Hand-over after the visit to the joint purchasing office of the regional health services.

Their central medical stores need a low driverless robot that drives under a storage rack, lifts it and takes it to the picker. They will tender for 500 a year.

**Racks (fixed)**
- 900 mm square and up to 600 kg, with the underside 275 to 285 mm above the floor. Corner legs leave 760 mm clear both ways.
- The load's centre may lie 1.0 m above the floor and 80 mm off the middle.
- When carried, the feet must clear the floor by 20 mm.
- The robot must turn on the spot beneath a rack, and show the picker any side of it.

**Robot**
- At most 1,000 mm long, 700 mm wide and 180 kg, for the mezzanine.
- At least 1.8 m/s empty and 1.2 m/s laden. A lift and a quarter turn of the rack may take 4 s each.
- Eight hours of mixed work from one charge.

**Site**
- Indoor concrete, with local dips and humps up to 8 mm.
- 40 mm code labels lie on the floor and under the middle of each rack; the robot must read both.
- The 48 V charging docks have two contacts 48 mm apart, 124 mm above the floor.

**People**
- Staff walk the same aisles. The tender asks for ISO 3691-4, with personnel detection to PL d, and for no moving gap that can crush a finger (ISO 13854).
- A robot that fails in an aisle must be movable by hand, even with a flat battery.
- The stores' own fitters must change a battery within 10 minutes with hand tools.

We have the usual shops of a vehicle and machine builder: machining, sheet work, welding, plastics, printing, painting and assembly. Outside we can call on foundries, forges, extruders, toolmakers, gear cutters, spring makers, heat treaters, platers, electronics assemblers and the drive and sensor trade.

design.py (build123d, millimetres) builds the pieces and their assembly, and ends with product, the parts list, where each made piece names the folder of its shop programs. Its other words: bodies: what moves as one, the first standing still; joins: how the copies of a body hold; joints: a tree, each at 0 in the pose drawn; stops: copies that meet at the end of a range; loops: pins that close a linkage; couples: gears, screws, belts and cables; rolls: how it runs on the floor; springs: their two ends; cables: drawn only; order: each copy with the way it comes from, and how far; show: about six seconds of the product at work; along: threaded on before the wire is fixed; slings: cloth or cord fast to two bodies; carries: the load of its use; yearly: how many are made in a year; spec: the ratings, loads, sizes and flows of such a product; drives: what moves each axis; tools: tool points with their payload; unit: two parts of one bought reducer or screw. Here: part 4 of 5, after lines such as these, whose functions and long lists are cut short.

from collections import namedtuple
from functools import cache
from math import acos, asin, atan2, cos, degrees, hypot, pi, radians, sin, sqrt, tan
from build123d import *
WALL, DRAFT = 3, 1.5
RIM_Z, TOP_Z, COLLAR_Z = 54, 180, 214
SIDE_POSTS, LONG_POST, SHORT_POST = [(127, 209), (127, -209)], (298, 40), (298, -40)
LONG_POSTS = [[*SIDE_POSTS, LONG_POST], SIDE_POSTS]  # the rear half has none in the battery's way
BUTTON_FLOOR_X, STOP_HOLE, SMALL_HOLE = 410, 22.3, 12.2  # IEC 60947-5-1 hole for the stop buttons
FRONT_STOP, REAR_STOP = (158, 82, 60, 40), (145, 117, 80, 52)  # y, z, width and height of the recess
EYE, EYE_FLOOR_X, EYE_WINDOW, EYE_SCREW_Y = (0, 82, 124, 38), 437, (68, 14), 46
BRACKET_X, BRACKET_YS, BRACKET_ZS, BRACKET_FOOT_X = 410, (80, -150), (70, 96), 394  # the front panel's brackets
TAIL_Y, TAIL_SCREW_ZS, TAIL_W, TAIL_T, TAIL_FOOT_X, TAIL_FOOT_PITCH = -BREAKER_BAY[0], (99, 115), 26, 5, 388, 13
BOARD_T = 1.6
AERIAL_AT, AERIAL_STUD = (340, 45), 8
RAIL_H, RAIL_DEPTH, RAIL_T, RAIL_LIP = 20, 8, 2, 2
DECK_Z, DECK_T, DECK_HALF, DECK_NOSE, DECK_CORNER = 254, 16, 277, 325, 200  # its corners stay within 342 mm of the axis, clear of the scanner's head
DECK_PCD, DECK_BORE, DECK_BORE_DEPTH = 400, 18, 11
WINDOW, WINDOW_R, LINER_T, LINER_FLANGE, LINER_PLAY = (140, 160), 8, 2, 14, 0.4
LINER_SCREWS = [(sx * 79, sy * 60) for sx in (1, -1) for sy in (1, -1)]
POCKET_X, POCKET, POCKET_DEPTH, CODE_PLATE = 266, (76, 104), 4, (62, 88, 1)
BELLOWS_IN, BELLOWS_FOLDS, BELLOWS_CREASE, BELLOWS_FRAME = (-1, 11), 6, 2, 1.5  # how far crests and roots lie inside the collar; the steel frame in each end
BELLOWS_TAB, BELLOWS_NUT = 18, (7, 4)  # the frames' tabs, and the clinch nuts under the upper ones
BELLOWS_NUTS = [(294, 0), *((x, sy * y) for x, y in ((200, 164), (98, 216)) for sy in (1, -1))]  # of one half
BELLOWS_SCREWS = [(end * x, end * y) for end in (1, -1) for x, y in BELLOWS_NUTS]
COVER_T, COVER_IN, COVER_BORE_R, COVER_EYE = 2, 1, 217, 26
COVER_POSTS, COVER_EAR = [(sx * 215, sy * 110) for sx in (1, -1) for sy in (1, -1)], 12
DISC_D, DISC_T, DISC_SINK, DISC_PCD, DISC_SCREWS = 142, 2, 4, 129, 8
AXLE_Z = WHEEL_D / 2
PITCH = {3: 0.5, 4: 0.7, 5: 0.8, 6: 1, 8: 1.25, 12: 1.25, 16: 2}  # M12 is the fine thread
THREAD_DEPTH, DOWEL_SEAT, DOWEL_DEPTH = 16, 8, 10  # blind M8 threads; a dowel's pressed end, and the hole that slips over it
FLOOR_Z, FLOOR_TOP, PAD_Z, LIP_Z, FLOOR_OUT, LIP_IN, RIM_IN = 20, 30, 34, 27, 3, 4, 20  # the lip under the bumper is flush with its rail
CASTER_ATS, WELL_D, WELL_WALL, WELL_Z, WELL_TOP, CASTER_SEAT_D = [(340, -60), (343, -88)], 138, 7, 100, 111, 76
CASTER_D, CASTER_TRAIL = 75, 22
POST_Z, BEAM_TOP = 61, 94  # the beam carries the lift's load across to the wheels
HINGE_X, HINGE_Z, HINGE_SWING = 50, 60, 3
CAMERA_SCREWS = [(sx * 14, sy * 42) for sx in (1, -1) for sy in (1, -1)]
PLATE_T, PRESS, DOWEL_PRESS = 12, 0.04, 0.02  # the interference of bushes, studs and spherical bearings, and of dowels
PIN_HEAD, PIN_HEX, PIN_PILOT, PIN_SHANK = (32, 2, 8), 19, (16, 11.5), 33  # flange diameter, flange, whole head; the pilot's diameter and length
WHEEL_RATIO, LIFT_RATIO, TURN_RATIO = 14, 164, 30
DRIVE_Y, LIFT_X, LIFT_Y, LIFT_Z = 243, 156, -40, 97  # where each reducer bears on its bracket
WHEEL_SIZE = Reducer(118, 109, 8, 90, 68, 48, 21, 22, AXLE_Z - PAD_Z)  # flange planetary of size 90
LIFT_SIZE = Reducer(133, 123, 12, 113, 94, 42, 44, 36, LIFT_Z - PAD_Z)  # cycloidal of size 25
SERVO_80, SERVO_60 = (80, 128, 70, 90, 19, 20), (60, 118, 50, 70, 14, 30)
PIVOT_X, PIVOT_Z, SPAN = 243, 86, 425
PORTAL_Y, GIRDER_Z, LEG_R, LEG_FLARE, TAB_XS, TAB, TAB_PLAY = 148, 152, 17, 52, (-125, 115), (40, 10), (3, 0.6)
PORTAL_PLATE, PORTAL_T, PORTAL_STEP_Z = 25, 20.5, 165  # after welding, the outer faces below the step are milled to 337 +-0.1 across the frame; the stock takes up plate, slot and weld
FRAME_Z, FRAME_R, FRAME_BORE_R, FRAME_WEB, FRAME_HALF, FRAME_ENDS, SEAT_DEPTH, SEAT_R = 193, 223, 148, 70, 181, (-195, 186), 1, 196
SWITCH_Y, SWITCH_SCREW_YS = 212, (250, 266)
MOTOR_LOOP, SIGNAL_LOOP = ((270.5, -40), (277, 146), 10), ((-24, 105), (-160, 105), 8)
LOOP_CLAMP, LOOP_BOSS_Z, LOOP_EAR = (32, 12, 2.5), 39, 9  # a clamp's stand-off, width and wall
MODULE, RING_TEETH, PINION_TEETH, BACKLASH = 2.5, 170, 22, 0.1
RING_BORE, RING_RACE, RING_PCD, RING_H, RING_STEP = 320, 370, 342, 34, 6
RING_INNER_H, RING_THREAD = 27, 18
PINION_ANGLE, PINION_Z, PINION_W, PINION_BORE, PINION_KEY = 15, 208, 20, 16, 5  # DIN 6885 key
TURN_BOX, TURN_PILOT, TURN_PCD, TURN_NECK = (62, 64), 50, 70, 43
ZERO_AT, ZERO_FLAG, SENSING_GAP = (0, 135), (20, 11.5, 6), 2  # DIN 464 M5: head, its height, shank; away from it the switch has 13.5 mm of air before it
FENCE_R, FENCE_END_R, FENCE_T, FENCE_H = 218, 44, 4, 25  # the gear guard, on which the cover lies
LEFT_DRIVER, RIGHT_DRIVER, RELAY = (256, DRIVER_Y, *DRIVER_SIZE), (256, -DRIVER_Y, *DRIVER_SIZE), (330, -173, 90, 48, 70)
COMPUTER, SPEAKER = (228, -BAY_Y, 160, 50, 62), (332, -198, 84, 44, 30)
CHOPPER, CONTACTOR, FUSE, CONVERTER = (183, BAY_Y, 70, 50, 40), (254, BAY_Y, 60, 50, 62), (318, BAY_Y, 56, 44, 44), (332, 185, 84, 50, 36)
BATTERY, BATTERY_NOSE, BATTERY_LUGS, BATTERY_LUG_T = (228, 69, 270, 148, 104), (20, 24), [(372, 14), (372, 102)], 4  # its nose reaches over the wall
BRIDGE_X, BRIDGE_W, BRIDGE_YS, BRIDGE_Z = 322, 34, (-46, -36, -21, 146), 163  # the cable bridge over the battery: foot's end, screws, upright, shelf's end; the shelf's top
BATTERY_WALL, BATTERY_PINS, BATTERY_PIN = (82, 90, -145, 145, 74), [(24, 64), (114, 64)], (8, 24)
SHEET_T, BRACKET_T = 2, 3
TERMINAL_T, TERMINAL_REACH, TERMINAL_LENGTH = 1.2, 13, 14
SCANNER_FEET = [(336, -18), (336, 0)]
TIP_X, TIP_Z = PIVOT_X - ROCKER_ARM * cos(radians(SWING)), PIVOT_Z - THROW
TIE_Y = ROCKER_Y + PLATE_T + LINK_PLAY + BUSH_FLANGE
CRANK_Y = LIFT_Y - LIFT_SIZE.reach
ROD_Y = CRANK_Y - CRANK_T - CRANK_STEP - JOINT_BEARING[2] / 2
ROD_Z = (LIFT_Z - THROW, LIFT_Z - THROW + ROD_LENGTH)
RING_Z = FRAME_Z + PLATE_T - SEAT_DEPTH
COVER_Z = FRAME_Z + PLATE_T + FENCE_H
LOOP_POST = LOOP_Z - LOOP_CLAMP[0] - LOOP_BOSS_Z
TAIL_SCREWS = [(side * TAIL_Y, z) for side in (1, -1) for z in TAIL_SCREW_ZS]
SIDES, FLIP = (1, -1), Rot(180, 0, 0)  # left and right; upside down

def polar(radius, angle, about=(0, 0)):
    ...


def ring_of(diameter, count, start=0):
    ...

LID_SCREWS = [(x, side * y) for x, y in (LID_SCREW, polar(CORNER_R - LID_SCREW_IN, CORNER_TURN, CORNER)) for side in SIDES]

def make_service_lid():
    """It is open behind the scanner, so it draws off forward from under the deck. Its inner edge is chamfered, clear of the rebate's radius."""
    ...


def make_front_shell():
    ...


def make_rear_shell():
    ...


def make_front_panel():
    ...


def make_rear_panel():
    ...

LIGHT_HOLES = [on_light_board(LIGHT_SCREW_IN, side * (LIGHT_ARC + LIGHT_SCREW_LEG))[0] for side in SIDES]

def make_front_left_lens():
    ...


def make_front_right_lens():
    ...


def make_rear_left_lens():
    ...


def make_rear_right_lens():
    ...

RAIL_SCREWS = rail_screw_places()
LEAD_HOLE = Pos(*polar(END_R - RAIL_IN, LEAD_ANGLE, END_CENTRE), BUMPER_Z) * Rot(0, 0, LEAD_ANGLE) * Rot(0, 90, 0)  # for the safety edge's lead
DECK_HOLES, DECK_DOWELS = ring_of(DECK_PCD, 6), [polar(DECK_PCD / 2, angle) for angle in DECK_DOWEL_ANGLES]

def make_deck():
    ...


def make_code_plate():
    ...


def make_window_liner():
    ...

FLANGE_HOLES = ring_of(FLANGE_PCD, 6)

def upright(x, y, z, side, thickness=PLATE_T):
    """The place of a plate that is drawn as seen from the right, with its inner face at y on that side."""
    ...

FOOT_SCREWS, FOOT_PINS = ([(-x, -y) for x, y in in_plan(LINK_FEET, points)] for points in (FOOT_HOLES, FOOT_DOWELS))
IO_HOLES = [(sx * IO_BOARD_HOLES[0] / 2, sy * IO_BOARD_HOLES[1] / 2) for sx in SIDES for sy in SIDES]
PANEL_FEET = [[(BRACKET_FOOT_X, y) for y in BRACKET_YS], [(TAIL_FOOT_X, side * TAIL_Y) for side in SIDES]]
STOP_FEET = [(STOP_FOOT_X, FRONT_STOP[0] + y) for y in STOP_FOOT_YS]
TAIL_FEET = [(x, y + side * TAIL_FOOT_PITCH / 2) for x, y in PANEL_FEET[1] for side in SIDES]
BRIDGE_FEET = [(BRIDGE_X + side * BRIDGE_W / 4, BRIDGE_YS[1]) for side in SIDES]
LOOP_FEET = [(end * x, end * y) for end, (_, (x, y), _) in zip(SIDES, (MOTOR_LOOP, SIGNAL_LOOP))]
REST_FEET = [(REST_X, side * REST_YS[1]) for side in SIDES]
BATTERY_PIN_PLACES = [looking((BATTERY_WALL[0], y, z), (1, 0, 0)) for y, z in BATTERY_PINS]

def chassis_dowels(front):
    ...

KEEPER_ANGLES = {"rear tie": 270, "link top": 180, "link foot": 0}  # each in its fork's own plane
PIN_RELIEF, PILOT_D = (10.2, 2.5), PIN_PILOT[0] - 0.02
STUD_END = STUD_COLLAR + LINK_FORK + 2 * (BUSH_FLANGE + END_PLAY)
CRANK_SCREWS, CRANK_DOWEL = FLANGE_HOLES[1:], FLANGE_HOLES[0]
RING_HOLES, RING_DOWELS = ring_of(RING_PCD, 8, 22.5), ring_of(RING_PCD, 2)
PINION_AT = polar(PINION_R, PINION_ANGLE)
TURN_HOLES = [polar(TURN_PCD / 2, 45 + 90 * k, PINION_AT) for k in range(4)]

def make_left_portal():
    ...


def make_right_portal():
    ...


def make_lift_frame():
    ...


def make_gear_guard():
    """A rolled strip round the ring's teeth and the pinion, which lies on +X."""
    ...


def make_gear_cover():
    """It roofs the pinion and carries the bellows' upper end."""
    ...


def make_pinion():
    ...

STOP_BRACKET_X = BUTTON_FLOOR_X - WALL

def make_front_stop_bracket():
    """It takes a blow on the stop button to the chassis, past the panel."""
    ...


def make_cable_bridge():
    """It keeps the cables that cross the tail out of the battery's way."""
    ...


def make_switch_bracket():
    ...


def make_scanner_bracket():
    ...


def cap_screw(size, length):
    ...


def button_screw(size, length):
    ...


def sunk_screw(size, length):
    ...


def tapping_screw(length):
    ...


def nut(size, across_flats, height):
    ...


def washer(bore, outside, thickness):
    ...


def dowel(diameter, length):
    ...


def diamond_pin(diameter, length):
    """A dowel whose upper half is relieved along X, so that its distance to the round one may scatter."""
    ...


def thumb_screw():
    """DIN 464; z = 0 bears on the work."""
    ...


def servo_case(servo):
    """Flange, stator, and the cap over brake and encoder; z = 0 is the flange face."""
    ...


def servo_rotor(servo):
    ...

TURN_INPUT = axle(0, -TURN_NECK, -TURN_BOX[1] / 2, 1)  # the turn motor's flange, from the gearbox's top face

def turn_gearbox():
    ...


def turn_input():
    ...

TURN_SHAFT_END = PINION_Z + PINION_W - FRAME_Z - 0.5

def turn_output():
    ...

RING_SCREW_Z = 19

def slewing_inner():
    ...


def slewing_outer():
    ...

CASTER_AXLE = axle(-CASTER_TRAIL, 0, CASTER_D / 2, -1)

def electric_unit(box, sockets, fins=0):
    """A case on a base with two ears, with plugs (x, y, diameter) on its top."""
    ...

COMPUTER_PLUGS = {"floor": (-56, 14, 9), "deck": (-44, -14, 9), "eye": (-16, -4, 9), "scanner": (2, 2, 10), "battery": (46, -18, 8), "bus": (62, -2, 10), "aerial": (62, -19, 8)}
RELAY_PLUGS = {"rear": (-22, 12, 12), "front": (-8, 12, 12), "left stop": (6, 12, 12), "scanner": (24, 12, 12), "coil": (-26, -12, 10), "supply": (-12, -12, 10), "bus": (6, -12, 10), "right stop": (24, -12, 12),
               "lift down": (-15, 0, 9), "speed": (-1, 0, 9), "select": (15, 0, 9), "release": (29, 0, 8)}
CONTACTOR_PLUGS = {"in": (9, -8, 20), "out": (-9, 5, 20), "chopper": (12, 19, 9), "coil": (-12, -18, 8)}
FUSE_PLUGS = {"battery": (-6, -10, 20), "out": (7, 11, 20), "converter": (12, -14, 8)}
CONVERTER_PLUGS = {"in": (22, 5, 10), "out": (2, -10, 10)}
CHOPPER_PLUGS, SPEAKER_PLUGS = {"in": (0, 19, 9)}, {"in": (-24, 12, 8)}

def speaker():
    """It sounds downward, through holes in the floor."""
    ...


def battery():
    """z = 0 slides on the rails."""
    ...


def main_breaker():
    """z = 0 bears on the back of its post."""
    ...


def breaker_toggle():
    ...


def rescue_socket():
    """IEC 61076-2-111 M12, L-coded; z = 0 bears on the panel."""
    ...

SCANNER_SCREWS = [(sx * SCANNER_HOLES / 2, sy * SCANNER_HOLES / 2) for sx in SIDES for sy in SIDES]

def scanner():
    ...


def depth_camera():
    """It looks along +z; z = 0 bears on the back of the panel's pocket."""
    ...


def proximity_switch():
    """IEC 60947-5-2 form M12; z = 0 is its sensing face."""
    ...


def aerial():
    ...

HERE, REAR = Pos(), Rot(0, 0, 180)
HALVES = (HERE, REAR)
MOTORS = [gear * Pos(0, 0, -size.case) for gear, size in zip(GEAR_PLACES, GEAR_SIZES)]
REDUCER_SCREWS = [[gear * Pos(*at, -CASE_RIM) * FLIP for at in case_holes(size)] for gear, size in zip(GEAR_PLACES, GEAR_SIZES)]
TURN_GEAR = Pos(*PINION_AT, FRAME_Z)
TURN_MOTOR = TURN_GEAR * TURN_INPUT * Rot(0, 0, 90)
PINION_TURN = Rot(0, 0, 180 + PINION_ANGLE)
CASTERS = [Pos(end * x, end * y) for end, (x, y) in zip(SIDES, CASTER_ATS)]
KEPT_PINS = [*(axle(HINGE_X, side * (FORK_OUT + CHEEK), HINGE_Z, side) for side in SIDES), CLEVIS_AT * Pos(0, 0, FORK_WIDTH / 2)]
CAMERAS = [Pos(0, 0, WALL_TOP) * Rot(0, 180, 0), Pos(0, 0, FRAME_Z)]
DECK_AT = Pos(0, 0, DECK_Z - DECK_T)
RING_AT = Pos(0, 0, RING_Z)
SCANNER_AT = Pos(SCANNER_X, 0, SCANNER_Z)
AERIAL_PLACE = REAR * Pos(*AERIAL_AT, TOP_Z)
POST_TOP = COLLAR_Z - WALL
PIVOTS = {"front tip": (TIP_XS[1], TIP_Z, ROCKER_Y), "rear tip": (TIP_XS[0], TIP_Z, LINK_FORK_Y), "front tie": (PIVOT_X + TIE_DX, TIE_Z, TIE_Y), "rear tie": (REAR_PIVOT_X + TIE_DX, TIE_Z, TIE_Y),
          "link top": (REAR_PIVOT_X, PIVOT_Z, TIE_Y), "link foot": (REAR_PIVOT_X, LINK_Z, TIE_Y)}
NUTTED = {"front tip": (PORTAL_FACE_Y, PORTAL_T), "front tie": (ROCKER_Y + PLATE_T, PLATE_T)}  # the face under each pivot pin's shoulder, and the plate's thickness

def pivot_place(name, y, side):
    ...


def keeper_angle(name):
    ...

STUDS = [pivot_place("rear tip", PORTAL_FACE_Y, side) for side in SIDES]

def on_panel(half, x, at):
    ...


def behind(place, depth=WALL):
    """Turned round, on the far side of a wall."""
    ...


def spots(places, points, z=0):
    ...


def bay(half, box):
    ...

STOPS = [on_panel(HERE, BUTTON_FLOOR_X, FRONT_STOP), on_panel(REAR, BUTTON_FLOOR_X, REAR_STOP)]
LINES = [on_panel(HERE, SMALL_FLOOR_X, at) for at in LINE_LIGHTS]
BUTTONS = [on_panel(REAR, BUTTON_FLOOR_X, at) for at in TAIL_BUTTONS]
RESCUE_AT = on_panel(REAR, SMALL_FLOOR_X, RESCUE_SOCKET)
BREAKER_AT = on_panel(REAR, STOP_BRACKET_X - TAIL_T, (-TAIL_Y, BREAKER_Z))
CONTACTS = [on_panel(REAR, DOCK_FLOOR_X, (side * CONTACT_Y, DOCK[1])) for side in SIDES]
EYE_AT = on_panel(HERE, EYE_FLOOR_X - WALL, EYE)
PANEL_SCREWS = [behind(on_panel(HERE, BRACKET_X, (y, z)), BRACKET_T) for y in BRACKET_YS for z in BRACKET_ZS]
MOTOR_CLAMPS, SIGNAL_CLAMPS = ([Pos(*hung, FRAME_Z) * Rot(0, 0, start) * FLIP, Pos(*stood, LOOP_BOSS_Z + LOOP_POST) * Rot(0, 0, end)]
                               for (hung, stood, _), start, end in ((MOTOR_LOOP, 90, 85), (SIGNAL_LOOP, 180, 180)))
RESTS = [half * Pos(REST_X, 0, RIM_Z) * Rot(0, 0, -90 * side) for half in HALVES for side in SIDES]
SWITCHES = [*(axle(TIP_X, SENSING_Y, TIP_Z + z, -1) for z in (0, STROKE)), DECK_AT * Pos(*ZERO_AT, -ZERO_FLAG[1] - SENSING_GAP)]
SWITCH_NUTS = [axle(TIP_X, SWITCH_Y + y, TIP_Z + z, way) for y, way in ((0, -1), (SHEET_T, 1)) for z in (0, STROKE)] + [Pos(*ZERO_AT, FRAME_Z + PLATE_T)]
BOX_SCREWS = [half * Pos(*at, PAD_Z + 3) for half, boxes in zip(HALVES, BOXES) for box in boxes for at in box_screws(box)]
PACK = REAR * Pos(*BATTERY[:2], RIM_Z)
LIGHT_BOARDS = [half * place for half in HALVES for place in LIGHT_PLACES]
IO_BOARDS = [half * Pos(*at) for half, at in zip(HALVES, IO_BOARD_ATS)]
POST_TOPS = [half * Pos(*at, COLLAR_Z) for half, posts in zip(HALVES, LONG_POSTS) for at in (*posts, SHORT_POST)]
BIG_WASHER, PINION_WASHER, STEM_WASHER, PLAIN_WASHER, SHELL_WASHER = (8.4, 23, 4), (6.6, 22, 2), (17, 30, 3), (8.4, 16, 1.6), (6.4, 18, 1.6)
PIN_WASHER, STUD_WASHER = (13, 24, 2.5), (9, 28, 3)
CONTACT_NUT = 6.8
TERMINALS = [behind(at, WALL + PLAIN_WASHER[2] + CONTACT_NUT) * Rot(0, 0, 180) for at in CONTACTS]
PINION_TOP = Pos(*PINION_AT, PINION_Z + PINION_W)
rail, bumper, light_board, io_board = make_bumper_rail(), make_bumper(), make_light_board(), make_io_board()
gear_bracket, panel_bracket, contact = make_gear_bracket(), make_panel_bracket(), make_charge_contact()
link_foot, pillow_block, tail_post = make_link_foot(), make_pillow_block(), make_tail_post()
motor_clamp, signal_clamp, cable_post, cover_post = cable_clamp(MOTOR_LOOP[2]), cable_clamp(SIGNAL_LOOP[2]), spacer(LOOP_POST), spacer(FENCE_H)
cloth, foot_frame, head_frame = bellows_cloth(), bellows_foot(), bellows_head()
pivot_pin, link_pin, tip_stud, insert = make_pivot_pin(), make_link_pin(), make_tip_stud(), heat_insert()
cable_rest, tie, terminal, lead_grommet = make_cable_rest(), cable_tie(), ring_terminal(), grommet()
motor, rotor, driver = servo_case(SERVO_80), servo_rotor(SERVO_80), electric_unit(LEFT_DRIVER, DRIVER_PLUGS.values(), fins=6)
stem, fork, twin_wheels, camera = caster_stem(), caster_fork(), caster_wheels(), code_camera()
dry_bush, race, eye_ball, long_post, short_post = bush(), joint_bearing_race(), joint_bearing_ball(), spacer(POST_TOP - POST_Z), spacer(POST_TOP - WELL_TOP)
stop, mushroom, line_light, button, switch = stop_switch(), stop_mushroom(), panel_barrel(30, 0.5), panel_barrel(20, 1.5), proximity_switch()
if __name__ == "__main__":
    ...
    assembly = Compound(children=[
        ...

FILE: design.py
        *[at * Pos(0, 0, STUD_END) * washer(*STUD_WASHER) for at in STUDS],  # Stud washer
        *[at * Pos(0, 0, STUD_END + STUD_WASHER[2]) * button_screw(8, 16) for at in STUDS],  # Stud screw
        upright(0, PORTAL_Y, 0, 1, PORTAL_PLATE) * make_left_portal(),  # Left portal-1
        upright(0, PORTAL_Y, 0, -1, PORTAL_PLATE) * make_right_portal(),  # Right portal-1
        Pos(0, 0, FRAME_Z) * make_lift_frame(),  # Lift frame-1
        Pos(0, 0, FRAME_Z + PLATE_T) * Rot(0, 0, PINION_ANGLE) * make_gear_guard(),  # Gear guard-1
        *[half * Pos(*at, LOOP_BOSS_Z) * cable_post for half, at in zip(HALVES, LOOP_FEET)],  # Cable post
        *[at * motor_clamp for at in MOTOR_CLAMPS],  # Large cable clamp
        *[at * signal_clamp for at in SIGNAL_CLAMPS],  # Small cable clamp

        TURN_GEAR * turn_gearbox(),  # Turn gearbox-1
        TURN_MOTOR * turn_input(),  # Turn input-1
        TURN_GEAR * PINION_TURN * turn_output(),  # Turn output-1
        TURN_MOTOR * servo_case(SERVO_60),  # Turn motor-1
        TURN_MOTOR * servo_rotor(SERVO_60),  # Turn rotor-1
        *[Pos(*at, RING_Z) * sunk_screw(6, 20) for at in TURN_HOLES],  # Gearbox screw
        Pos(*PINION_AT, PINION_Z) * PINION_TURN * make_pinion(),  # Pinion-1
        PINION_TOP * washer(*PINION_WASHER),  # Pinion washer-1
        PINION_TOP * Pos(0, 0, PINION_WASHER[2]) * button_screw(6, 12),  # Pinion screw-1
        RING_AT * slewing_inner(),  # Slewing inner ring-1
        RING_AT * slewing_outer(),  # Slewing gear ring-1
        RING_AT * Pos(*RING_DOWELS[0], -DOWEL_DEPTH) * dowel(8, 20),  # Ring dowel-1
        RING_AT * Pos(*RING_DOWELS[1], -DOWEL_DEPTH) * diamond_pin(8, 20),  # Diamond pin-1
        *[at * cap_screw(8, 30) for at in spots([RING_AT], RING_HOLES, RING_SCREW_Z)],  # Ring screw
        *[at * dowel(8, 16) for at in spots([RING_AT], DECK_DOWELS, RING_H - DOWEL_DEPTH)],  # Deck dowel
        DECK_AT * Pos(*ZERO_AT) * FLIP * thumb_screw(),  # Zero flag-1

        *[Pos(*at, FRAME_Z + PLATE_T) * cover_post for at in COVER_POSTS],  # Cover post
        Pos(0, 0, COVER_Z) * make_gear_cover(),  # Gear cover-1
        *[Pos(*at, COVER_Z + COVER_T) * button_screw(6, 12) for at in COVER_POSTS],  # Cover screw
        *[half * cloth for half in HALVES],  # Bellows
        *[half * Pos(0, 0, COLLAR_Z) * foot_frame for half in HALVES],  # Bellows foot
        *[half * Pos(0, 0, COVER_Z - BELLOWS_FRAME) * head_frame for half in HALVES],  # Bellows head
        *[Pos(*at, COVER_Z + COVER_T) * button_screw(4, 8) for at in BELLOWS_SCREWS],  # Bellows screw
        DECK_AT * make_deck(),  # Deck-1
        *[at * button_screw(8, 20) for at in spots([DECK_AT], DECK_HOLES, DECK_T - DECK_BORE_DEPTH)],  # Deck screw
        DECK_AT * make_window_liner(),  # Window liner-1
        *[behind(at, LINER_T) * button_screw(4, 6) for at in spots([DECK_AT], LINER_SCREWS)],  # Liner screw
        Pos(POCKET_X, 0, DECK_Z - POCKET_DEPTH) * make_code_plate(),  # Code plate-1

        PACK * battery(),  # Battery-1
        *[REAR * at * dowel(*BATTERY_PIN) for at in BATTERY_PIN_PLACES],  # Battery pin
        *[at * cap_screw(6, 16) for at in spots([REAR], BATTERY_LUGS, RIM_Z + BATTERY_LUG_T)],  # Battery screw
        *[bay(HERE, box) * driver for box in (LEFT_DRIVER, RIGHT_DRIVER)],  # Servo driver
        bay(REAR, SPEAKER) * speaker(),  # Speaker-1
        bay(REAR, COMPUTER) * electric_unit(COMPUTER, COMPUTER_PLUGS.values(), fins=7),  # Computer-1
        bay(HERE, RELAY) * electric_unit(RELAY, RELAY_PLUGS.values()),  # Safety relay-1
        bay(REAR, CHOPPER) * electric_unit(CHOPPER, CHOPPER_PLUGS.values(), fins=4),  # Brake chopper-1
        bay(REAR, CONTACTOR) * electric_unit(CONTACTOR, CONTACTOR_PLUGS.values()),  # Contactor-1
        bay(REAR, FUSE) * electric_unit(FUSE, FUSE_PLUGS.values()),  # Fuse block-1
        bay(REAR, CONVERTER) * electric_unit(CONVERTER, CONVERTER_PLUGS.values(), fins=4),  # Converter-1
        *[at * cap_screw(4, 10) for at in BOX_SCREWS],  # Unit screw
        *[at * io_board for at in IO_BOARDS],  # IO board
        *[at * button_screw(3, 8) for at in spots(IO_BOARDS, IO_HOLES, BOARD_T)],  # Board screw
        *[at * camera for at in CAMERAS],  # Code camera
        *[behind(at, 4) * cap_screw(4, 12) for at in spots(CAMERAS, CAMERA_SCREWS)],  # Camera screw
        Pos(TIP_X, SWITCH_Y, PAD_Z) * Rot(0, 0, -90) * make_switch_bracket(),  # Switch bracket-1
        *[Pos(TIP_X, y, PAD_Z + SHEET_T) * cap_screw(4, 10) for y in SWITCH_SCREW_YS],  # Switch bracket screw
        SWITCHES[0] * proximity_switch(),  # Safety switch-1
        *[at * switch for at in SWITCHES[1:]],  # Proximity switch
        *[at * nut(12, 18, 6) for at in SWITCH_NUTS],  # Switch nut
        *[at * cable_rest for at in RESTS],  # Cable rest
        *[at * button_screw(4, 10) for at in spots(HALVES, REST_FEET, RIM_Z + SHEET_T)],  # Rest screw
        *[at * tie for at in RESTS],  # Cable tie
        REAR * Pos(BRIDGE_X, 0, WELL_TOP) * Rot(0, 0, 90) * make_cable_bridge(),  # Cable bridge-1
        *[at * button_screw(5, 10) for at in spots([REAR], BRIDGE_FEET, WELL_TOP + SHEET_T)],  # Bridge screw
        Pos(0, 0, WELL_TOP) * make_scanner_bracket(),  # Scanner bracket-1
        *[Pos(*at, WELL_TOP + SHEET_T) * button_screw(5, 10) for at in SCANNER_FEET],  # Scanner bracket screw
        SCANNER_AT * scanner(),  # Laser scanner-1
        *[behind(at, SHEET_T) * button_screw(3, 8) for at in spots([SCANNER_AT], SCANNER_SCREWS)],  # Scanner screw

        *[half * rail for half in HALVES],  # Bumper rail
        *[half * at * Pos(0, 0, RAIL_T) * button_screw(3, 8) for half in HALVES for at in RAIL_SCREWS],  # Rail screw
        *[half * LEAD_HOLE * lead_grommet for half in HALVES],  # Grommet
        *[half * bumper for half in HALVES],  # Bumper
        HERE * make_front_left_lens(),  # Front left lens-1
        HERE * make_front_right_lens(),  # Front right lens-1
        REAR * make_rear_right_lens(),  # Rear right lens-1
        REAR * make_rear_left_lens(),  # Rear left lens-1
        *[at * light_board for at in LIGHT_BOARDS],  # Light board
        *[at * button_screw(3, 12) for at in spots(LIGHT_BOARDS, LIGHT_HOLES, BOARD_T)],  # Light screw
        HERE * make_front_panel(),  # Front panel-1
        REAR * make_rear_panel(),  # Rear panel-1
        *[Pos(BRACKET_X, y, RIM_Z) * panel_bracket for y in BRACKET_YS],  # Panel bracket
        *[at * tapping_screw(13) for at in PANEL_SCREWS],  # Panel screw
        Pos(STOP_BRACKET_X, FRONT_STOP[0], RIM_Z) * make_front_stop_bracket(),  # Front stop bracket-1
        *[Pos(*at, RIM_Z + BRACKET_T) * button_screw(5, 12) for at in PANEL_FEET[0] + STOP_FEET],  # Panel foot screw
        *[REAR * Pos(STOP_BRACKET_X, side * TAIL_Y, RIM_Z) * tail_post for side in SIDES],  # Tail post
        *[at * button_screw(5, 16) for at in spots([REAR], TAIL_FEET, RIM_Z + TAIL_T)],  # Tail post screw
        *[on_panel(REAR, BUTTON_FLOOR_X, at) * button_screw(5, 10) for at in TAIL_SCREWS],  # Hatch screw
        BREAKER_AT * main_breaker(),  # Main breaker-1
        BREAKER_AT * breaker_toggle(),  # Breaker toggle-1
        BREAKER_AT * Pos(0, 0, TAIL_T) * nut(12, 18, 6),  # Breaker nut-1
        RESCUE_AT * rescue_socket(),  # Rescue socket-1
        EYE_AT * depth_camera(),  # Depth camera-1
        *[behind(at, 11) * tapping_screw(9.5) for at in spots([EYE_AT], [(side * EYE_SCREW_Y, 0) for side in SIDES])],  # Ear screw
        *[at * stop for at in STOPS],  # Stop switch
        *[at * mushroom for at in STOPS],  # Stop mushroom
        *[behind(at, depth) * nut(22, 26, 5) for at, depth in zip(STOPS, (WALL + BRACKET_T, WALL))],  # Stop nut
        *[at * line_light for at in LINES],  # Line light
        *[at * button for at in BUTTONS],  # Push button
        *[behind(at) * nut(12, 18, 6) for at in (*LINES, *BUTTONS, RESCUE_AT)],  # Panel nut
        *[at * contact for at in CONTACTS],  # Charge contact
        *[behind(at) * washer(*PLAIN_WASHER) for at in CONTACTS],  # Contact washer
        *[behind(at, WALL + PLAIN_WASHER[2]) * nut(8, 13, CONTACT_NUT) for at in CONTACTS],  # Contact nut
        *[at * terminal for at in TERMINALS],  # Ring terminal
        *[at * nut(8, 13, 4) for at in spots(TERMINALS, [(0, 0)], TERMINAL_T)],  # Terminal nut
        *[at * long_post for half, posts in zip(HALVES, LONG_POSTS) for at in spots([half], posts, POST_Z)],  # Long post
        *[at * short_post for at in spots(HALVES, [SHORT_POST], WELL_TOP)],  # Short post
        HERE * make_front_shell(),  # Front shell-1
        REAR * make_rear_shell(),  # Rear shell-1
        *[at * Pos(0, 0, BELLOWS_FRAME) * washer(*SHELL_WASHER) for at in POST_TOPS],  # Shell washer
        *[at * Pos(0, 0, BELLOWS_FRAME + SHELL_WASHER[2]) * button_screw(6, 16) for at in POST_TOPS],  # Shell screw
        *[Pos(*at, TOP_Z - WALL) * insert for at in LID_SCREWS],  # Lid insert
        HERE * make_service_lid(),  # Service lid-1
        *[Pos(*at, TOP_Z) * button_screw(4, 8) for at in LID_SCREWS],  # Lid screw
        AERIAL_PLACE * aerial(),  # Aerial-1
        behind(AERIAL_PLACE) * nut(8, 13, 4),  # Aerial nut-1
    ])


# ======================================================================== product


def made(folder, material, finish, **more):
    return {"folder": folder, "material": material, "finish": finish, **more}


def bought(name, finish, material, grams, threads=()):
    return {"bought": name, "finish": finish, "material": material, "grams": grams, **({"threads": list(threads)} if threads else {})}


def thread(size, start, end, male=False, pitch=None):
    return {"male": male, "d": size, "pitch": pitch or PITCH[size], "from": list(start), "to": list(end)}


def threads(size, points, z0, z1, **more):
    return [thread(size, (*at, z0), (*at, z1), **more) for at in points]


def where(place, *point):
    return [round(v, 2) for v in (place * Pos(*point)).position]


def copies(name, count=1, batch=0):
    """The names of the first so many copies, or of a later batch of that size."""
    return [f"{name}-{batch * count + k + 1}" for k in range(count)]


def each(k, *names):
    """Copy k, counted from 0, of each of these pieces."""
    return [f"{name}-{k + 1}" for name in names]


def bushes(k, *which):
    """The bushes of these pivots, on the left (0) or the right (1)."""
    return [f"Bush-{len(PIVOTS) * k + list(PIVOTS).index(pivot) + 1}" for pivot in which]


def nutted_pin(k, pivot):
    """A pivot pin, its washer and its nut."""
    return each(len(NUTTED) * k + list(NUTTED).index(pivot), "Pivot pin", "Pivot washer", "Pivot nut")


def link_pin_set(k, pivot):
    """A link pin, its keeper and the keeper's two screws."""
    n = len(KEEPER_ANGLES) * k + list(KEEPER_ANGLES).index(pivot)
    return [*each(n, "Link pin"), *each(len(KEPT_PINS) + n, "Keeper"), *copies("Keeper screw", 2, len(KEPT_PINS) + n)]


AXIS = [(0, 0)]
ALUMINIUM, STEEL, SHEET, ZINC = "aluminium 6061-T6", "structural steel S355", "galvanised steel DX51D", "zinc steel"
SILVER, BLACK, DARK, LENS = "#a9aeb6 paint", "#17181b plastic", "#1c1d20 paint", "#1e7bff clear plastic"
SERVO_750 = "brushless servo motor 48 V 750 W 2.39 N m 3000 rpm, PL d sine-cosine encoder, 24 V brake of 2 N m rated for emergency stops"
SERVO_400 = "brushless servo motor 48 V 400 W 1.27 N m 3000 rpm, 17 bit encoder, 24 V brake"
WHEEL_REDUCER = f"flange planetary reducer, size 90, {WHEEL_RATIO}:1, 100 N m, 235 N m of tilt, sealed"
LIFT_REDUCER = f"cycloidal reducer, size 25, {LIFT_RATIO}:1, 245 N m rated, 612 N m peak, 784 N m of tilt, sealed"
TURN_REDUCER = f"right-angle hypoid gearbox {TURN_RATIO}:1, 40 N m, sealed"
SLEWING_RING = f"four-point slewing ring bearing, bore {RING_BORE}, {RING_TEETH} outside teeth of module {MODULE}, sealed"
CASTER = f"twin-wheel swivel castor {CASTER_D} mm, 500 kg, stem M16 with hexagon socket"
JOINT = "spherical plain bearing ISO 12240-1 GE20 UK"
MAIN_BREAKER = "main switch and circuit breaker, 2 poles, 80 V DC 80 A, long delay, sealed toggle on an M12 x 1 bush"
BELLOWS = f"half bellows for a lift table, 319 x 478, {BELLOWS_FOLDS} folds of PU-coated polyester between steel frames, M4 clinch nuts"
STOP_BUTTON = "emergency stop switch 22 mm, twist release, 2 NC, 24 V 3 A"


def motor_threads(size):
    return threads(5, ring_of(SERVO_80[3], 4, 45), -size.case, 11 - size.case)


def post(length):
    return bought(f"hexagon spacer M6 x {length}, male and female", ZINC, "steel", round(0.66 * length), threads(6, AXIS, 0, -10, male=True) + threads(6, AXIS, length, length - 14))


PIECES = {
    "Front chassis": made("front_chassis", "aluminium A356", "aluminium"),
    "Rear chassis": made("rear_chassis", "aluminium A356", "aluminium"),
    "Front shell": made("front_shell", "ABS", SILVER),
    "Rear shell": made("rear_shell", "ABS", SILVER),
    "Service lid": made("service_lid", "ABS", SILVER),
    "Front panel": made("front_panel", "ABS", BLACK),
    "Rear panel": made("rear_panel", "ABS", BLACK),
    "Front left lens": made("front_left_lens", "PC", LENS),
    "Front right lens": made("front_right_lens", "PC", LENS),
    "Rear left lens": made("rear_left_lens", "PC", LENS),
    "Rear right lens": made("rear_right_lens", "PC", LENS),
    "Light board": made("light_board", "FR4", "white plastic"),
    "IO board": made("io_board", "FR4", "green plastic"),
    "Bumper rail": made("bumper_rail", "aluminium 6063-T6", "aluminium"),
    "Deck": made("deck", ALUMINIUM, "#434446 paint"),
    "Code plate": made("code_plate", "aluminium 5052-H32", "#77797c paint"),
    "Window liner": made("window_liner", "ABS", BLACK),
    "Gear cover": made("gear_cover", "steel DC01", DARK),
    "Wheel hub": made("wheel_hub", "steel C45", "blackened steel"),
    "Tyre": made("tyre", "TPU", "black rubber"),
    "Wheel disc": made("wheel_disc", "aluminium 5052-H32", DARK),
    "Hinge pin": made("hinge_pin", "steel C45", "steel"),
    "Keeper": made("keeper", "mild steel S235", ZINC),
    "Spring bar": made("spring_bar", STEEL, ZINC),
    "Hinge spring": made("hinge_spring", "spring steel", "blackened steel"),
    "Stop sleeve": made("stop_sleeve", "free-cutting steel 11SMnPb30", ZINC),
    "Gear bracket": made("gear_bracket", ALUMINIUM, "aluminium"),
    "Lift bracket": made("lift_bracket", ALUMINIUM, "aluminium"),
    "Crank": made("crank", "alloy steel 42CrMo4", "blackened steel"),
    "Connecting rod": made("connecting_rod", STEEL, "blackened steel"),
    "Clevis": made("clevis", "steel C45", "blackened steel"),
    "Torque shaft": made("torque_shaft", STEEL, "blackened steel"),
    "Front rocker": made("front_rocker", STEEL, "blackened steel"),
    "Rear rocker": made("rear_rocker", STEEL, "blackened steel"),
    "Tie rod": made("tie_rod", STEEL, "blackened steel"),
    "Swing link": made("swing_link", STEEL, "blackened steel"),
    "Link foot": made("link_foot", "steel C45", "blackened steel"),
    "Pillow block": made("pillow_block", ALUMINIUM, "aluminium"),
    "Pivot pin": made("pivot_pin", "alloy steel 42CrMo4", "steel", threads=threads(12, AXIS, -PIN_PILOT[1] - PIN_RELIEF[1], -PIN_SHANK, male=True)),
    "Link pin": made("link_pin", "steel C45", "steel"),
    "Tip stud": made("tip_stud", "alloy steel 42CrMo4", "steel"),
    "Left portal": made("left_portal", STEEL, DARK),
    "Right portal": made("right_portal", STEEL, DARK),
    "Lift frame": made("lift_frame", STEEL, DARK, threads=threads(12, [ZERO_AT], 0, PLATE_T, pitch=1)),
    "Gear guard": made("gear_guard", "mild steel S235", DARK),
    "Pinion": made("pinion", "case-hardening steel 16MnCr5", "steel"),
    "Panel bracket": made("panel_bracket", SHEET, ZINC),
    "Front stop bracket": made("front_stop_bracket", STEEL, ZINC),
    "Tail post": made("tail_post", "mild steel S235", ZINC),
    "Cable bridge": made("cable_bridge", SHEET, ZINC),
    "Cable rest": made("cable_rest", SHEET, ZINC),
    "Switch bracket": made("switch_bracket", SHEET, ZINC),
    "Scanner bracket": made("scanner_bracket", SHEET, ZINC),
    "Charge contact": made("charge_contact", "brass C360", "nickel"),

    "Servo motor": bought(SERVO_750, DARK, "aluminium", 2500),
    "Servo rotor": bought(SERVO_750, "steel", "steel", 900),
    "Turn motor": bought(SERVO_400, DARK, "aluminium", 1300),
    "Turn rotor": bought(SERVO_400, "steel", "steel", 450),
    "Wheel reducer": bought(WHEEL_REDUCER, "blackened steel", "steel", 2400, motor_threads(WHEEL_SIZE)),
    "Wheel sun": bought(WHEEL_REDUCER, "steel", "steel", 200),
    "Wheel flange": bought(WHEEL_REDUCER, "steel", "steel", 1000, threads(8, FLANGE_HOLES, WHEEL_SIZE.reach, WHEEL_SIZE.reach - 15)),
    "Lift reducer": bought(LIFT_REDUCER, "blackened steel", "steel", 3400, motor_threads(LIFT_SIZE)),
    "Lift sun": bought(LIFT_REDUCER, "steel", "steel", 400),
    "Lift flange": bought(LIFT_REDUCER, "steel", "steel", 1300, threads(8, CRANK_SCREWS, LIFT_SIZE.reach, LIFT_SIZE.reach - 15)),
    "Turn gearbox": bought(TURN_REDUCER, "aluminium", "aluminium", 1300, threads(6, ring_of(TURN_PCD, 4, 45), 0, -12)
                           + [thread(5, where(TURN_INPUT, *at, 0), where(TURN_INPUT, *at, 9)) for at in ring_of(SERVO_60[3], 4, 45)]),
    "Turn input": bought(TURN_REDUCER, "steel", "steel", 60),
    "Turn output": bought(TURN_REDUCER, "steel", "steel", 400, threads(6, AXIS, TURN_SHAFT_END, TURN_SHAFT_END - 14)),
    "Slewing inner ring": bought(SLEWING_RING, "steel", "steel", 5400),
    "Slewing gear ring": bought(SLEWING_RING, "steel", "steel", 7600, threads(8, DECK_HOLES, RING_H, RING_H - RING_THREAD)),
    "Caster stem": bought(CASTER, ZINC, "steel", 420, threads(16, AXIS, WELL_Z + 4, WELL_Z + 36, male=True)),
    "Caster fork": bought(CASTER, ZINC, "steel", 600),
    "Caster wheels": bought(CASTER, "black rubber", "polyurethane on steel", 800),
    "Rod bearing race": bought(JOINT, "steel", "steel", 35),
    "Rod bearing ball": bought(JOINT, "steel", "steel", 30),
    "Bush": bought("flanged dry bush ISO 3547-1 20 x 23 x 11.5", "bronze", "PTFE-lined bronze", 12),
    "Bumper": bought("safety edge 25 x 20, rubber EPDM, with contact strip and 8k2 end resistor, 24 V", "black rubber", "rubber EPDM", 450),
    "Battery": bought("lithium battery pack 48 V 24 Ah, 60 A, 120 A for 10 s, with protection board, thermistor, on-off input, CAN, switched charge port and a 10 A charge input that wakes it", "#27364a paint", "steel", 11000),
    "Servo driver": bought("two-axis servo driver 48 V, 2 x 20 A, 60 A peak, CANopen, two-channel STO, quick-stop input, encoder loop-through, 24 V brake outputs with release terminals", DARK, "aluminium", 750),
    "Computer": bought("fanless navigation computer 24 V 15 W with Wi-Fi, CAN and inertial sensor", "aluminium", "aluminium", 800),
    "Safety relay": bought("programmable safety relay 24 V 6 W, PL d, with two-axis speed, direction and ramp monitor (SLS, SDI, SS1-r), field-select outputs, monitored reset and CAN", "yellow plastic", "PA6", 350),
    "Contactor": bought("DC contactor 48 V 150 A with mirror contact and precharge resistor, coil 24 V 4 W", BLACK, "PA6", 450),
    "Brake chopper": bought("brake chopper 56 V with resistor, 50 W, 2 kJ", "aluminium", "aluminium", 250),
    "Fuse block": bought("fuse block 58 V with 150 A busbars and a self-resetting breaker of 7.5 A", BLACK, "PA6", 150),
    "Main breaker": bought(MAIN_BREAKER, BLACK, "PA6", 260, threads(12, AXIS, 0, 12, male=True, pitch=1)),
    "Breaker toggle": bought(MAIN_BREAKER, "nickel", "brass", 4),
    "Rescue socket": bought("panel socket M12 x 1, L-coded, 4 poles, 63 V 16 A, sealed", BLACK, "brass", 18, threads(12, AXIS, 0, -20, male=True, pitch=1)),
    "Converter": bought("DC-DC converter 48 V to 24 V 150 W", "aluminium", "aluminium", 330),
    "Speaker": bought("voice alarm speaker 24 V 3 W", BLACK, "ABS", 150),
    "Code camera": bought("code reading camera 24 V 3 W with ring light", DARK, "aluminium", 180),
    "Depth camera": bought("depth camera 5 V 2 W, USB", BLACK, "aluminium", 60),
    "Laser scanner": bought("safety laser scanner 270 degrees, PL d, 3 m protective field, 8 field sets on 3 pairs of safe inputs, two OSSD outputs and Ethernet, 24 V 4 W", BLACK, "PC", 600, threads(3, SCANNER_SCREWS, 0, 7)),
    "Proximity switch": bought("inductive proximity switch M12 x 1, 24 V PNP, 4 mm", "nickel", "brass", 25, threads(12, AXIS, -0.5, -34, male=True, pitch=1)),
    "Safety switch": bought("fail-safe inductive proximity switch M12 x 1, 24 V, two OSSD outputs, PL d, 4 mm", "nickel", "brass", 25, threads(12, AXIS, -0.5, -34, male=True, pitch=1)),
    "Stop switch": bought(STOP_BUTTON, BLACK, "PA6", 30, threads(22, AXIS, 0, -30, male=True, pitch=1.5)),
    "Stop mushroom": bought(STOP_BUTTON, "#c8323a plastic", "PA6", 8),
    "Stop nut": bought("panel nut M22 x 1.5", BLACK, "PA6", 2, threads(22, AXIS, 0, 5, pitch=1.5)),
    "Line light": bought("red line laser module M12 x 1, 24 V 0.5 W", "#c8323a plastic", "brass", 18, threads(12, AXIS, 0, -30, male=True, pitch=1)),
    "Push button": bought("momentary push button switch M12 x 1, 2 NO, 60 V 2 A", "steel", "stainless steel", 12, threads(12, AXIS, 0, -20, male=True, pitch=1)),
    "Aerial": bought("flat Wi-Fi antenna 2.4 and 5 GHz on an M8 stud", BLACK, "ABS", 25, threads(8, AXIS, 0, -AERIAL_STUD, male=True)),
    "Long post": post(POST_TOP - POST_Z),
    "Short post": post(POST_TOP - WELL_TOP),
    "Cable post": post(LOOP_POST),
    "Cover post": post(FENCE_H),
    **{name: bought(f"rubber-lined cable clamp {bore} mm on an M6 stand-off", ZINC, "steel", 25, threads(6, AXIS, 0, -10, male=True))
       for name, (_, _, bore) in (("Large cable clamp", MOTOR_LOOP), ("Small cable clamp", SIGNAL_LOOP))},
    "Bellows": bought(BELLOWS, "black rubber", "fabric", 60),
    "Bellows foot": bought(BELLOWS, DARK, "steel", 135),
    "Bellows head": bought(BELLOWS, DARK, "steel", 150, threads(4, BELLOWS_NUTS, BELLOWS_FRAME, -BELLOWS_NUT[1])),
    "Diamond pin": bought("hardened and ground diamond dowel pin, shank 8 m6 x 10, head 7.9 x 10", "steel", "steel", 6),
    "Thick washer": bought("hardened washer DIN 6340, 8.4 x 23 x 4", "blackened steel", "steel", 11),
    "Stud washer": bought("large washer ISO 7094, 9 x 28 x 3", ZINC, "steel", 13),
    "Zero flag": bought("knurled thumb screw DIN 464 M5 x 6", ZINC, "steel", 15, threads(5, AXIS, 0, -ZERO_FLAG[2], male=True)),
    "Ring terminal": bought("ring terminal M8 for 6 mm2, bent 90 degrees", "nickel", "copper", 5),
    "Cable tie": {**bought("cable tie 2.5 x 150", BLACK, "PA6", 1), "flexible": True},
    "Grommet": bought("rubber grommet sleeve 6 x 3.5 x 12", "black rubber", "rubber EPDM", 1),
    "Shell washer": bought("large washer ISO 7093, 6.4 x 18 x 1.6", ZINC, "steel", 3),
    "Pinion washer": bought("large washer ISO 7094, 6.6 x 22 x 2", ZINC, "steel", 5),
    **{name: {"bought": size} for size, names in {
        "ISO4762 M4x10": ["Unit screw", "Switch bracket screw"], "ISO4762 M4x12": ["Camera screw"], "ISO4762 M5x16": ["Motor screw"], "ISO4762 M5x20": ["Reducer screw"],
        "ISO4762 M6x16": ["Battery screw"], "ISO4762 M8x20": ["Crank screw"], "ISO4762 M8x25": ["Wheel screw"], "ISO4762 M8x30": ["Bar screw", "Pillow screw", "Ring screw"], "ISO4762 M8x80": ["Sleeve screw"],
        "ISO7380 M3x8": ["Board screw", "Scanner screw", "Rail screw"], "ISO7380 M3x12": ["Light screw"], "ISO7380 M4x6": ["Liner screw"], "ISO7380 M4x8": ["Lid screw", "Bellows screw"],
        "ISO7380 M4x10": ["Rest screw"], "ISO7380 M5x10": ["Scanner bracket screw", "Bridge screw"], "ISO7380 M5x12": ["Keeper screw", "Panel foot screw"], "ISO7380 M5x16": ["Tail post screw"],
        "ISO7380 M6x12": ["Pinion screw", "Cover screw"], "ISO7380 M6x16": ["Shell screw"],
        "ISO7380 M8x16": ["Crank pin screw", "Stud screw"], "ISO7380 M8x20": ["Link foot screw"], "ISO10642 M6x20": ["Gearbox screw"], "ISO10642 M8x25": ["Bracket screw", "Clevis screw"],
        "TAPPING 3.5x9.5": ["Ear screw"], "TAPPING 3.5x13": ["Panel screw"], "INSERT M4x6": ["Lid insert"],
        "ISO2338 6x16": ["Bracket dowel"], "ISO2338 8x16": ["Crank dowel", "Deck dowel"], "ISO2338 8x20": ["Ring dowel"], "ISO2338 8x24": ["Battery pin"],
        "ISO7089 M8": ["Contact washer"], "ISO7089 M12": ["Pivot washer"], "ISO7089 M16": ["Caster washer"], "ISO4032 M8": ["Contact nut"], "ISO4035 M8": ["Aerial nut", "Terminal nut"],
        "ISO4035 M12x1": ["Switch nut", "Panel nut", "Breaker nut"], "ISO4035 M12x1.25": ["Pivot nut"], "ISO7040 M16": ["Caster nut"]}.items() for name in names},
    "Disc screw": {"bought": "ISO7380 M3x8", "finish": "blackened steel"},
    "Hatch screw": {"bought": "ISO7380 M5x10", "finish": "blackened steel"},
    "Deck screw": {"bought": "ISO7380 M8x20", "finish": "blackened steel"},
}

HANDS, ENDS, BOTH = ("left", "right"), ("front", "rear"), (0, 1)
PILLOW_BUSHES, HINGE_BUSHES, TIP_BUSHES = copies("Bush", 2, 6), copies("Bush", 2, 7) + copies("Bush", 2, 8), copies("Bush", 2, 9)
FRONT_UNITS, REAR_UNITS = [*copies("Servo driver", 2), "Safety relay-1"], each(0, "Computer", "Speaker", "Brake chopper", "Contactor", "Fuse block", "Converter")
UNIT_SCREWS, DOWELS = copies("Unit screw", len(BOX_SCREWS)), copies("Bracket dowel", len(chassis_dowels(True) + chassis_dowels(False)))

FRONT_DOWELS, REAR_DOWELS = DOWELS[:-len(FOOT_PINS)], DOWELS[-len(FOOT_PINS):]
LENSES = each(0, "Front left lens", "Front right lens", "Rear right lens", "Rear left lens")
LONG_POST_COPIES, SHELL_WASHERS, SHELL_SCREWS = copies("Long post", len(POST_TOPS) - 2), copies("Shell washer", len(POST_TOPS)), copies("Shell screw", len(POST_TOPS))
PANEL_NUTS, PORTALS = copies("Panel nut", len(LINES + BUTTONS) + 1), each(0, "Left portal", "Right portal")
CLAMPS, COVER_SCREWS = ("Large cable clamp", "Small cable clamp"), copies("Cover screw", 4) + copies("Bellows screw", len(BELLOWS_SCREWS))
RING_PINS = each(0, "Ring dowel", "Diamond pin")

BODIES = {
    "front half": ["Front chassis-1"],
    "rear half": [*each(0, "Rear chassis", "Rear shell", "Rear panel", "Battery", "Main breaker", "Breaker toggle", "Breaker nut", "Rescue socket", "Cable bridge", "Aerial", "Aerial nut"),
                  *REAR_UNITS, *UNIT_SCREWS[2 * len(FRONT_UNITS):], *HINGE_BUSHES, *LENSES[2:],
                  *each(1, "Caster stem", "Caster washer", "Caster nut", "IO board", "Bumper rail", "Grommet", "Bumper", "Stop switch", "Stop mushroom", "Stop nut", "Short post", "Cable post", "Small cable clamp",
                        "Bellows", "Bellows foot"),
                  *(copy for name in ("Stop sleeve", "Thick washer", "Sleeve screw", "Link foot", "Battery pin", "Battery screw", "Charge contact", "Contact washer", "Contact nut", "Ring terminal", "Terminal nut",
                                      "Tail post", "Bridge screw") for copy in copies(name, 2)),
                  *(copy for name, count in (("Board screw", 4), ("Rail screw", 7), ("Light board", 2), ("Light screw", 4), ("Cable rest", 2), ("Rest screw", 2), ("Cable tie", 2)) for copy in copies(name, count, 1)),
                  *LONG_POST_COPIES[-2:], *SHELL_WASHERS[-3:], *SHELL_SCREWS[-3:], *copies("Push button", 3), *PANEL_NUTS[len(LINES):], *copies("Tail post screw", 4), *copies("Hatch screw", 4),
                  *copies("Link foot screw", 4), *REAR_DOWELS, *(copy for k in BOTH for copy in link_pin_set(k, "link foot"))],
    "crank": [*each(0, "Lift flange", "Crank", "Crank dowel", "Crank pin screw", "Rod bearing ball"), "Thick washer-3", *copies("Crank screw", 5)],
    "lift rotor": ["Servo rotor-3", "Lift sun-1"],
    "rod": ["Connecting rod-1", *copies("Rod bearing race", 2)],
    "front rockers": ["Torque shaft-1", *(copy for k in BOTH for copy in each(k, "Front rocker") + bushes(k, "front tip") + nutted_pin(k, "front tie"))],
    "frame": [*each(0, "Lift frame", "Gear guard", "Clevis", "Turn gearbox", "Turn motor", "Slewing inner ring"), *copies("Clevis screw", 4), *copies("Gearbox screw", 4),
              *PORTALS, *each(0, "Gear cover", *CLAMPS), *copies("Cover post", 4), *copies("Bellows head", 2), *COVER_SCREWS,
              *each(2, "Hinge pin", "Keeper"), *copies("Keeper screw", 2, 2), *each(1, "Rod bearing ball", "Code camera", "Proximity switch"), *copies("Camera screw", 4, 1),
              *copies("Motor screw", 4, 3), *RING_PINS, *copies("Ring screw", 8), "Switch nut-5",
              *(copy for k in BOTH for copy in each(k, "Tip stud", "Stud washer", "Stud screw") + nutted_pin(k, "front tip"))],
    "deck": [*each(0, "Slewing gear ring", "Zero flag", "Deck", "Window liner", "Code plate"), *copies("Deck dowel", 2), *copies("Deck screw", 6), *copies("Liner screw", 4)],
    "pinion": each(0, "Pinion", "Turn output", "Pinion washer", "Pinion screw"),
    "turn rotor": each(0, "Turn rotor", "Turn input"),
}
for k, (hand, end) in enumerate(zip(HANDS, ENDS)):
    BODIES |= {
        f"{hand} wheel": [*each(k, "Wheel flange", "Wheel hub", "Tyre", "Wheel disc"), *copies("Wheel screw", 6, k), *copies("Disc screw", DISC_SCREWS, k)],
        f"{hand} rotor": each(k, "Servo rotor", "Wheel sun"),
        f"{hand} rear rocker": [*each(k, "Rear rocker"), *bushes(k, "rear tip"), TIP_BUSHES[k], *link_pin_set(k, "rear tie"), *link_pin_set(k, "link top")],
        f"{hand} tie": each(k, "Tie rod") + bushes(k, "front tie", "rear tie"),
        f"{hand} link": each(k, "Swing link") + bushes(k, "link top", "link foot"),
        f"{end} caster": each(k, "Caster fork"),
        f"{end} caster wheels": each(k, "Caster wheels"),
    }

UP, DOWN, LEFT, RIGHT, AHEAD, BACK = [0, 0, 1], [0, 0, -1], [0, 1, 0], [0, -1, 0], [1, 0, 0], [-1, 0, 0]
OUTBOARD, INBOARD, OUTWARD = (LEFT, RIGHT), (RIGHT, LEFT), (AHEAD, BACK)
BUSH_SEATS = {"front tip": "Front rocker", "rear tip": "Rear rocker", "front tie": "Tie rod", "rear tie": "Tie rod", "link top": "Swing link", "link foot": "Swing link"}

# Welds are MAG fillets; a shouldered bar through both tip bores holds the front rockers in line and 342 apart while they are welded.
JOINS = [["Code plate-1", "Deck-1", "glue"], ["Gear guard-1", "Lift frame-1", "weld"]]
JOINS += [["Crank dowel-1", "Lift flange-1", "press"]]  # a drive fit, m6 in H7, and shut in by the crank
JOINS += [[*each(k, "Cable tie", "Cable rest"), "tie"] for k in range(len(RESTS))]
JOINS += [[copy, "Rear chassis-1", "press"] for copy in HINGE_BUSHES + REAR_DOWELS + copies("Battery pin", 2)] + [[copy, "Front chassis-1", "press"] for copy in FRONT_DOWELS]
JOINS += [[copy, "Slewing gear ring-1", "press"] for copy in copies("Deck dowel", 2)] + [[copy, "Front shell-1", "press"] for copy in copies("Lid insert", 4)]
JOINS += [[copy, "Lift frame-1", "press"] for copy in RING_PINS] + [[copy, "Connecting rod-1", "press"] for copy in copies("Rod bearing race", 2)]
for k in BOTH:
    JOINS += [[*each(k, "Tyre", "Wheel hub"), "overmould"], [*each(k, "Bumper", "Bumper rail"), "snap"], [PILLOW_BUSHES[k], *each(k, "Pillow block"), "press"]]
    JOINS += [[*each(k, "Grommet"), f"{ENDS[k].title()} chassis-1", "press"], *([*each(k, "Bellows", frame), "glue"] for frame in ("Bellows foot", "Bellows head"))]
    JOINS += [[*each(k, "Front rocker"), "Torque shaft-1", "weld"], [PORTALS[k], "Lift frame-1", "weld"]]
    JOINS += [[*bushes(k, pivot), *each(k, seat), "press"] for pivot, seat in BUSH_SEATS.items()]
    JOINS += [[TIP_BUSHES[k], *each(k, "Rear rocker"), "press"], [*each(k, "Tip stud"), PORTALS[k], "press"]]


def hinge(name, on, at, axis=LEFT, moves=None, **more):
    return {"name": name, "type": "hinge", "on": on, "moves": moves or name, "at": list(at), "axis": axis, **more}


def pivot_at(name, side):
    return where(pivot_place(name, TIE_Y + PLATE_T / 2, side), 0, 0, 0)


JOINTS = [
    hinge("chassis hinge", "front half", (HINGE_X, 0, HINGE_Z), moves="rear half", range=[-HINGE_SWING, HINGE_SWING]),
    hinge("lift", "front half", (LIFT_X, CRANK_Y, LIFT_Z), RIGHT, "crank", range=[0, 180]),  # the swing links let it run at any tilt of the chassis hinge
    hinge("lift rotor", "front half", where(MOTORS[2], 0, 0, 0), RIGHT),
    hinge("rod", "crank", (LIFT_X, ROD_Y, ROD_Z[0])),
    hinge("front rockers", "front half", (PIVOT_X, 0, PIVOT_Z)),
    hinge("frame", "front rockers", (TIP_X, 0, TIP_Z)),
    hinge("deck turn", "frame", (0, 0, RING_Z + RING_H / 2), UP, "deck"),
    hinge("pinion", "frame", (*PINION_AT, FRAME_Z), UP),
    hinge("turn rotor", "frame", where(TURN_MOTOR, 0, 0, 0)),
]
LOOPS = [{"between": ["rod", "frame"], "at": [LIFT_X, ROD_Y, ROD_Z[1]], "axis": LEFT}]
for k, (side, hand, end) in enumerate(zip(SIDES, HANDS, ENDS)):
    JOINTS += [
        hinge(f"{hand} wheel", "front half", (0, side * DRIVE_Y, AXLE_Z)),
        hinge(f"{hand} rotor", "front half", where(MOTORS[k], 0, 0, 0)),
        hinge(f"{hand} rear rocker", "frame", pivot_at("rear tip", side)),
        hinge(f"{hand} tie", "front rockers", pivot_at("front tie", side)),
        hinge(f"{hand} link", "rear half", pivot_at("link foot", side)),
        hinge(f"{end} caster", f"{end} half", where(CASTERS[k], 0, 0, WELL_Z - 10), UP),
        hinge(f"{end} caster wheels", f"{end} caster", where(CASTERS[k] * CASTER_AXLE, 0, 0, 0)),
    ]
    LOOPS += [{"between": [f"{hand} {link}", f"{hand} rear rocker"], "at": pivot_at(pin, side), "axis": LEFT} for link, pin in (("tie", "rear tie"), ("link", "link top"))]


def put(names, way=None, travel=40, **more):
    return {"put": [names] if isinstance(names, str) else names, **({"from": way, "travel": travel} if way else {}), **more}


def group(name, steps, way=None, travel=40, **more):
    """Built aside, then put in as one."""
    return [{"group": name, "steps": steps}, put(f"@{name}", way, travel, **more)]


def gearmotor(k, bracket, reducer, back):
    first, count = sum(map(len, REDUCER_SCREWS[:k])), len(REDUCER_SCREWS[k])
    return [put(bracket), put(reducer, back, 80), put(copies("Reducer screw", first + count)[first:], back, 70),
            put(each(k, "Servo motor", "Servo rotor"), back, 50), put(copies("Motor screw", 4, k), back, 20)]


def kept_pin(k, way):
    return [put(each(k, "Hinge pin"), way, 60), put(each(k, "Keeper"), UP, 10), put(copies("Keeper screw", 2, k), way, 15)]


def kept_link(k, pivot):
    pin, keeper, *screws = link_pin_set(k, pivot)
    x, z = (round(v, 3) for v in polar(1, keeper_angle(pivot)))
    return [put(pin, OUTBOARD[k], 40), put(keeper, [x, 0, z], 10), put(screws, OUTBOARD[k], 15)]


def nutted(k, pivot):
    pin, washer, nut = nutted_pin(k, pivot)
    return [put(pin, OUTBOARD[k], 50), put(washer, INBOARD[k], 22), put(nut, INBOARD[k], 22)]


def bushed_link(k, name, *which):
    return [put(each(k, name)), put(bushes(k, *which), INBOARD[k], 15)]


FRONT_PANEL_STEPS = [put("Front panel-1"), put(each(0, "Stop switch", "Stop mushroom"), AHEAD, 80), put("Front stop bracket-1", BACK, 50), put("Stop nut-1", BACK, 50),
                     put(copies("Line light", 2), AHEAD, 60), put(PANEL_NUTS[:len(LINES)], BACK), put(copies("Panel bracket", 2), BACK), put(copies("Panel screw", 4), BACK, 15),
                     put("Depth camera-1", BACK), put(copies("Ear screw", 2), BACK, 12)]
REAR_PANEL_STEPS = [put("Rear panel-1"), put(each(1, "Stop switch", "Stop mushroom"), BACK, 80), put("Stop nut-2", AHEAD, 50),
                    put([*copies("Push button", 3), "Rescue socket-1"], BACK, 60), put(PANEL_NUTS[len(LINES):], AHEAD), put(copies("Charge contact", 2), BACK),
                    *(put(copies(name, 2), AHEAD) for name in ("Contact washer", "Contact nut", "Ring terminal", "Terminal nut"))]

# The pivot nuts, and all screws that go into metal, are set with medium threadlocker.
ORDER = [put("Front chassis-1"), put(FRONT_DOWELS, UP)]
ORDER += group("rear casting", [put("Rear chassis-1"), put(HINGE_BUSHES[::2], LEFT, 15), put(HINGE_BUSHES[1::2], RIGHT, 15), put(REAR_DOWELS, UP), put(copies("Battery pin", 2), BACK)], UP, 110)
ORDER += [*kept_pin(0, LEFT), *kept_pin(1, RIGHT), put(copies("Stop sleeve", 2), UP, 60), put(copies("Hinge spring", 2), UP, 60), put("Spring bar-1", UP),
          put(copies("Bar screw", 2), UP), put(copies("Thick washer", 2), UP), put(copies("Sleeve screw", 2), UP, 85), put("Code camera-1", UP), put(copies("Camera screw", 4), UP)]
for k, hand in enumerate(HANDS):
    ORDER += [put(each(k, "Caster stem", "Caster fork", "Caster wheels"), DOWN, 130), put(each(k, "Caster washer"), UP), put(each(k, "Caster nut"), UP)]
    ORDER += group(f"{hand} drive", gearmotor(k, each(k, "Gear bracket"), each(k, "Wheel reducer", "Wheel sun", "Wheel flange"), INBOARD[k]), UP, 120) + [put(copies("Bracket screw", 4, k), DOWN)]
    ORDER += group(f"{hand} wheel", [put(each(k, "Wheel hub")), put(each(k, "Tyre"), in_place="poured")], OUTBOARD[k], 60)
    ORDER += [put(copies("Wheel screw", 6, k), OUTBOARD[k]), put(each(k, "Wheel disc"), OUTBOARD[k]), put(copies("Disc screw", DISC_SCREWS, k), OUTBOARD[k])]

LIFT_DRIVE = gearmotor(2, "Lift bracket-1", each(0, "Lift reducer", "Lift sun", "Lift flange"), LEFT)
LIFT_DRIVE += [put("Crank dowel-1", RIGHT), put("Crank-1", RIGHT), put(copies("Crank screw", 5), RIGHT)]
LIFT_DRIVE += group("rod", [put("Connecting rod-1"), *(put(each(k, "Rod bearing race", "Rod bearing ball"), RIGHT) for k in BOTH)], RIGHT, 40)
LIFT_DRIVE += [put("Thick washer-3", RIGHT), put("Crank pin screw-1", RIGHT), put("Clevis-1", UP, 60), *kept_pin(2, RIGHT)]
ORDER += group("lift drive", LIFT_DRIVE, UP, 130) + [put(copies("Bracket screw", 4, 2), DOWN)]

for k, hand in enumerate(HANDS):
    link = group(f"{hand} link", bushed_link(k, "Swing link", "link top", "link foot"), UP)
    ORDER += group(f"{hand} foot", [put(each(k, "Link foot")), *link, *kept_link(k, "link foot")], UP, 90)
ORDER += [put(copies("Link foot screw", 4), UP), put("IO board-2", UP), put(copies("Board screw", 4, 1), UP), put("Cable post-2", UP, 120), put("Small cable clamp-2", UP)]

# The frame and its four rockers are pinned together on the bench, and are lowered in as one.
ROCKER_SHAFT = [put("Torque shaft-1")]
FRAME = [put("Lift frame-1"), put(PORTALS, DOWN), put("Gear guard-1", UP), put(RING_PINS, UP), put(each(0, *CLAMPS), DOWN)]
FRAME += group("turn drive", [put(each(0, "Turn gearbox", "Turn input", "Turn output")), put(each(0, "Turn motor", "Turn rotor"), RIGHT), put(copies("Motor screw", 4, 3), RIGHT, 20)], DOWN, 50)
FRAME += [put(copies("Gearbox screw", 4), UP), put("Code camera-2", DOWN), put(copies("Camera screw", 4, 1), DOWN), put("Proximity switch-2", UP), put("Switch nut-5", UP)]
for k, hand in enumerate(HANDS):
    ROCKER_SHAFT += [put(each(k, "Front rocker"), OUTBOARD[k]), put(bushes(k, "front tip"), INBOARD[k], 15)]
    ROCKER_SHAFT += group(f"{hand} pillow", [put(each(k, "Pillow block")), put(PILLOW_BUSHES[k], INBOARD[k], 15)], OUTBOARD[k], 30)
    FRAME += [put(each(k, "Tip stud"), OUTBOARD[k]), *group(f"{hand} rear rocker", [*bushed_link(k, "Rear rocker", "rear tip"), put(TIP_BUSHES[k], OUTBOARD[k], 15)], OUTBOARD[k], 60)]
    FRAME += [put(each(k, "Stud washer"), OUTBOARD[k]), put(each(k, "Stud screw"), OUTBOARD[k])]
FRAME += [*group("rocker shaft", ROCKER_SHAFT, AHEAD, 150), *nutted(0, "front tip"), *nutted(1, "front tip")]
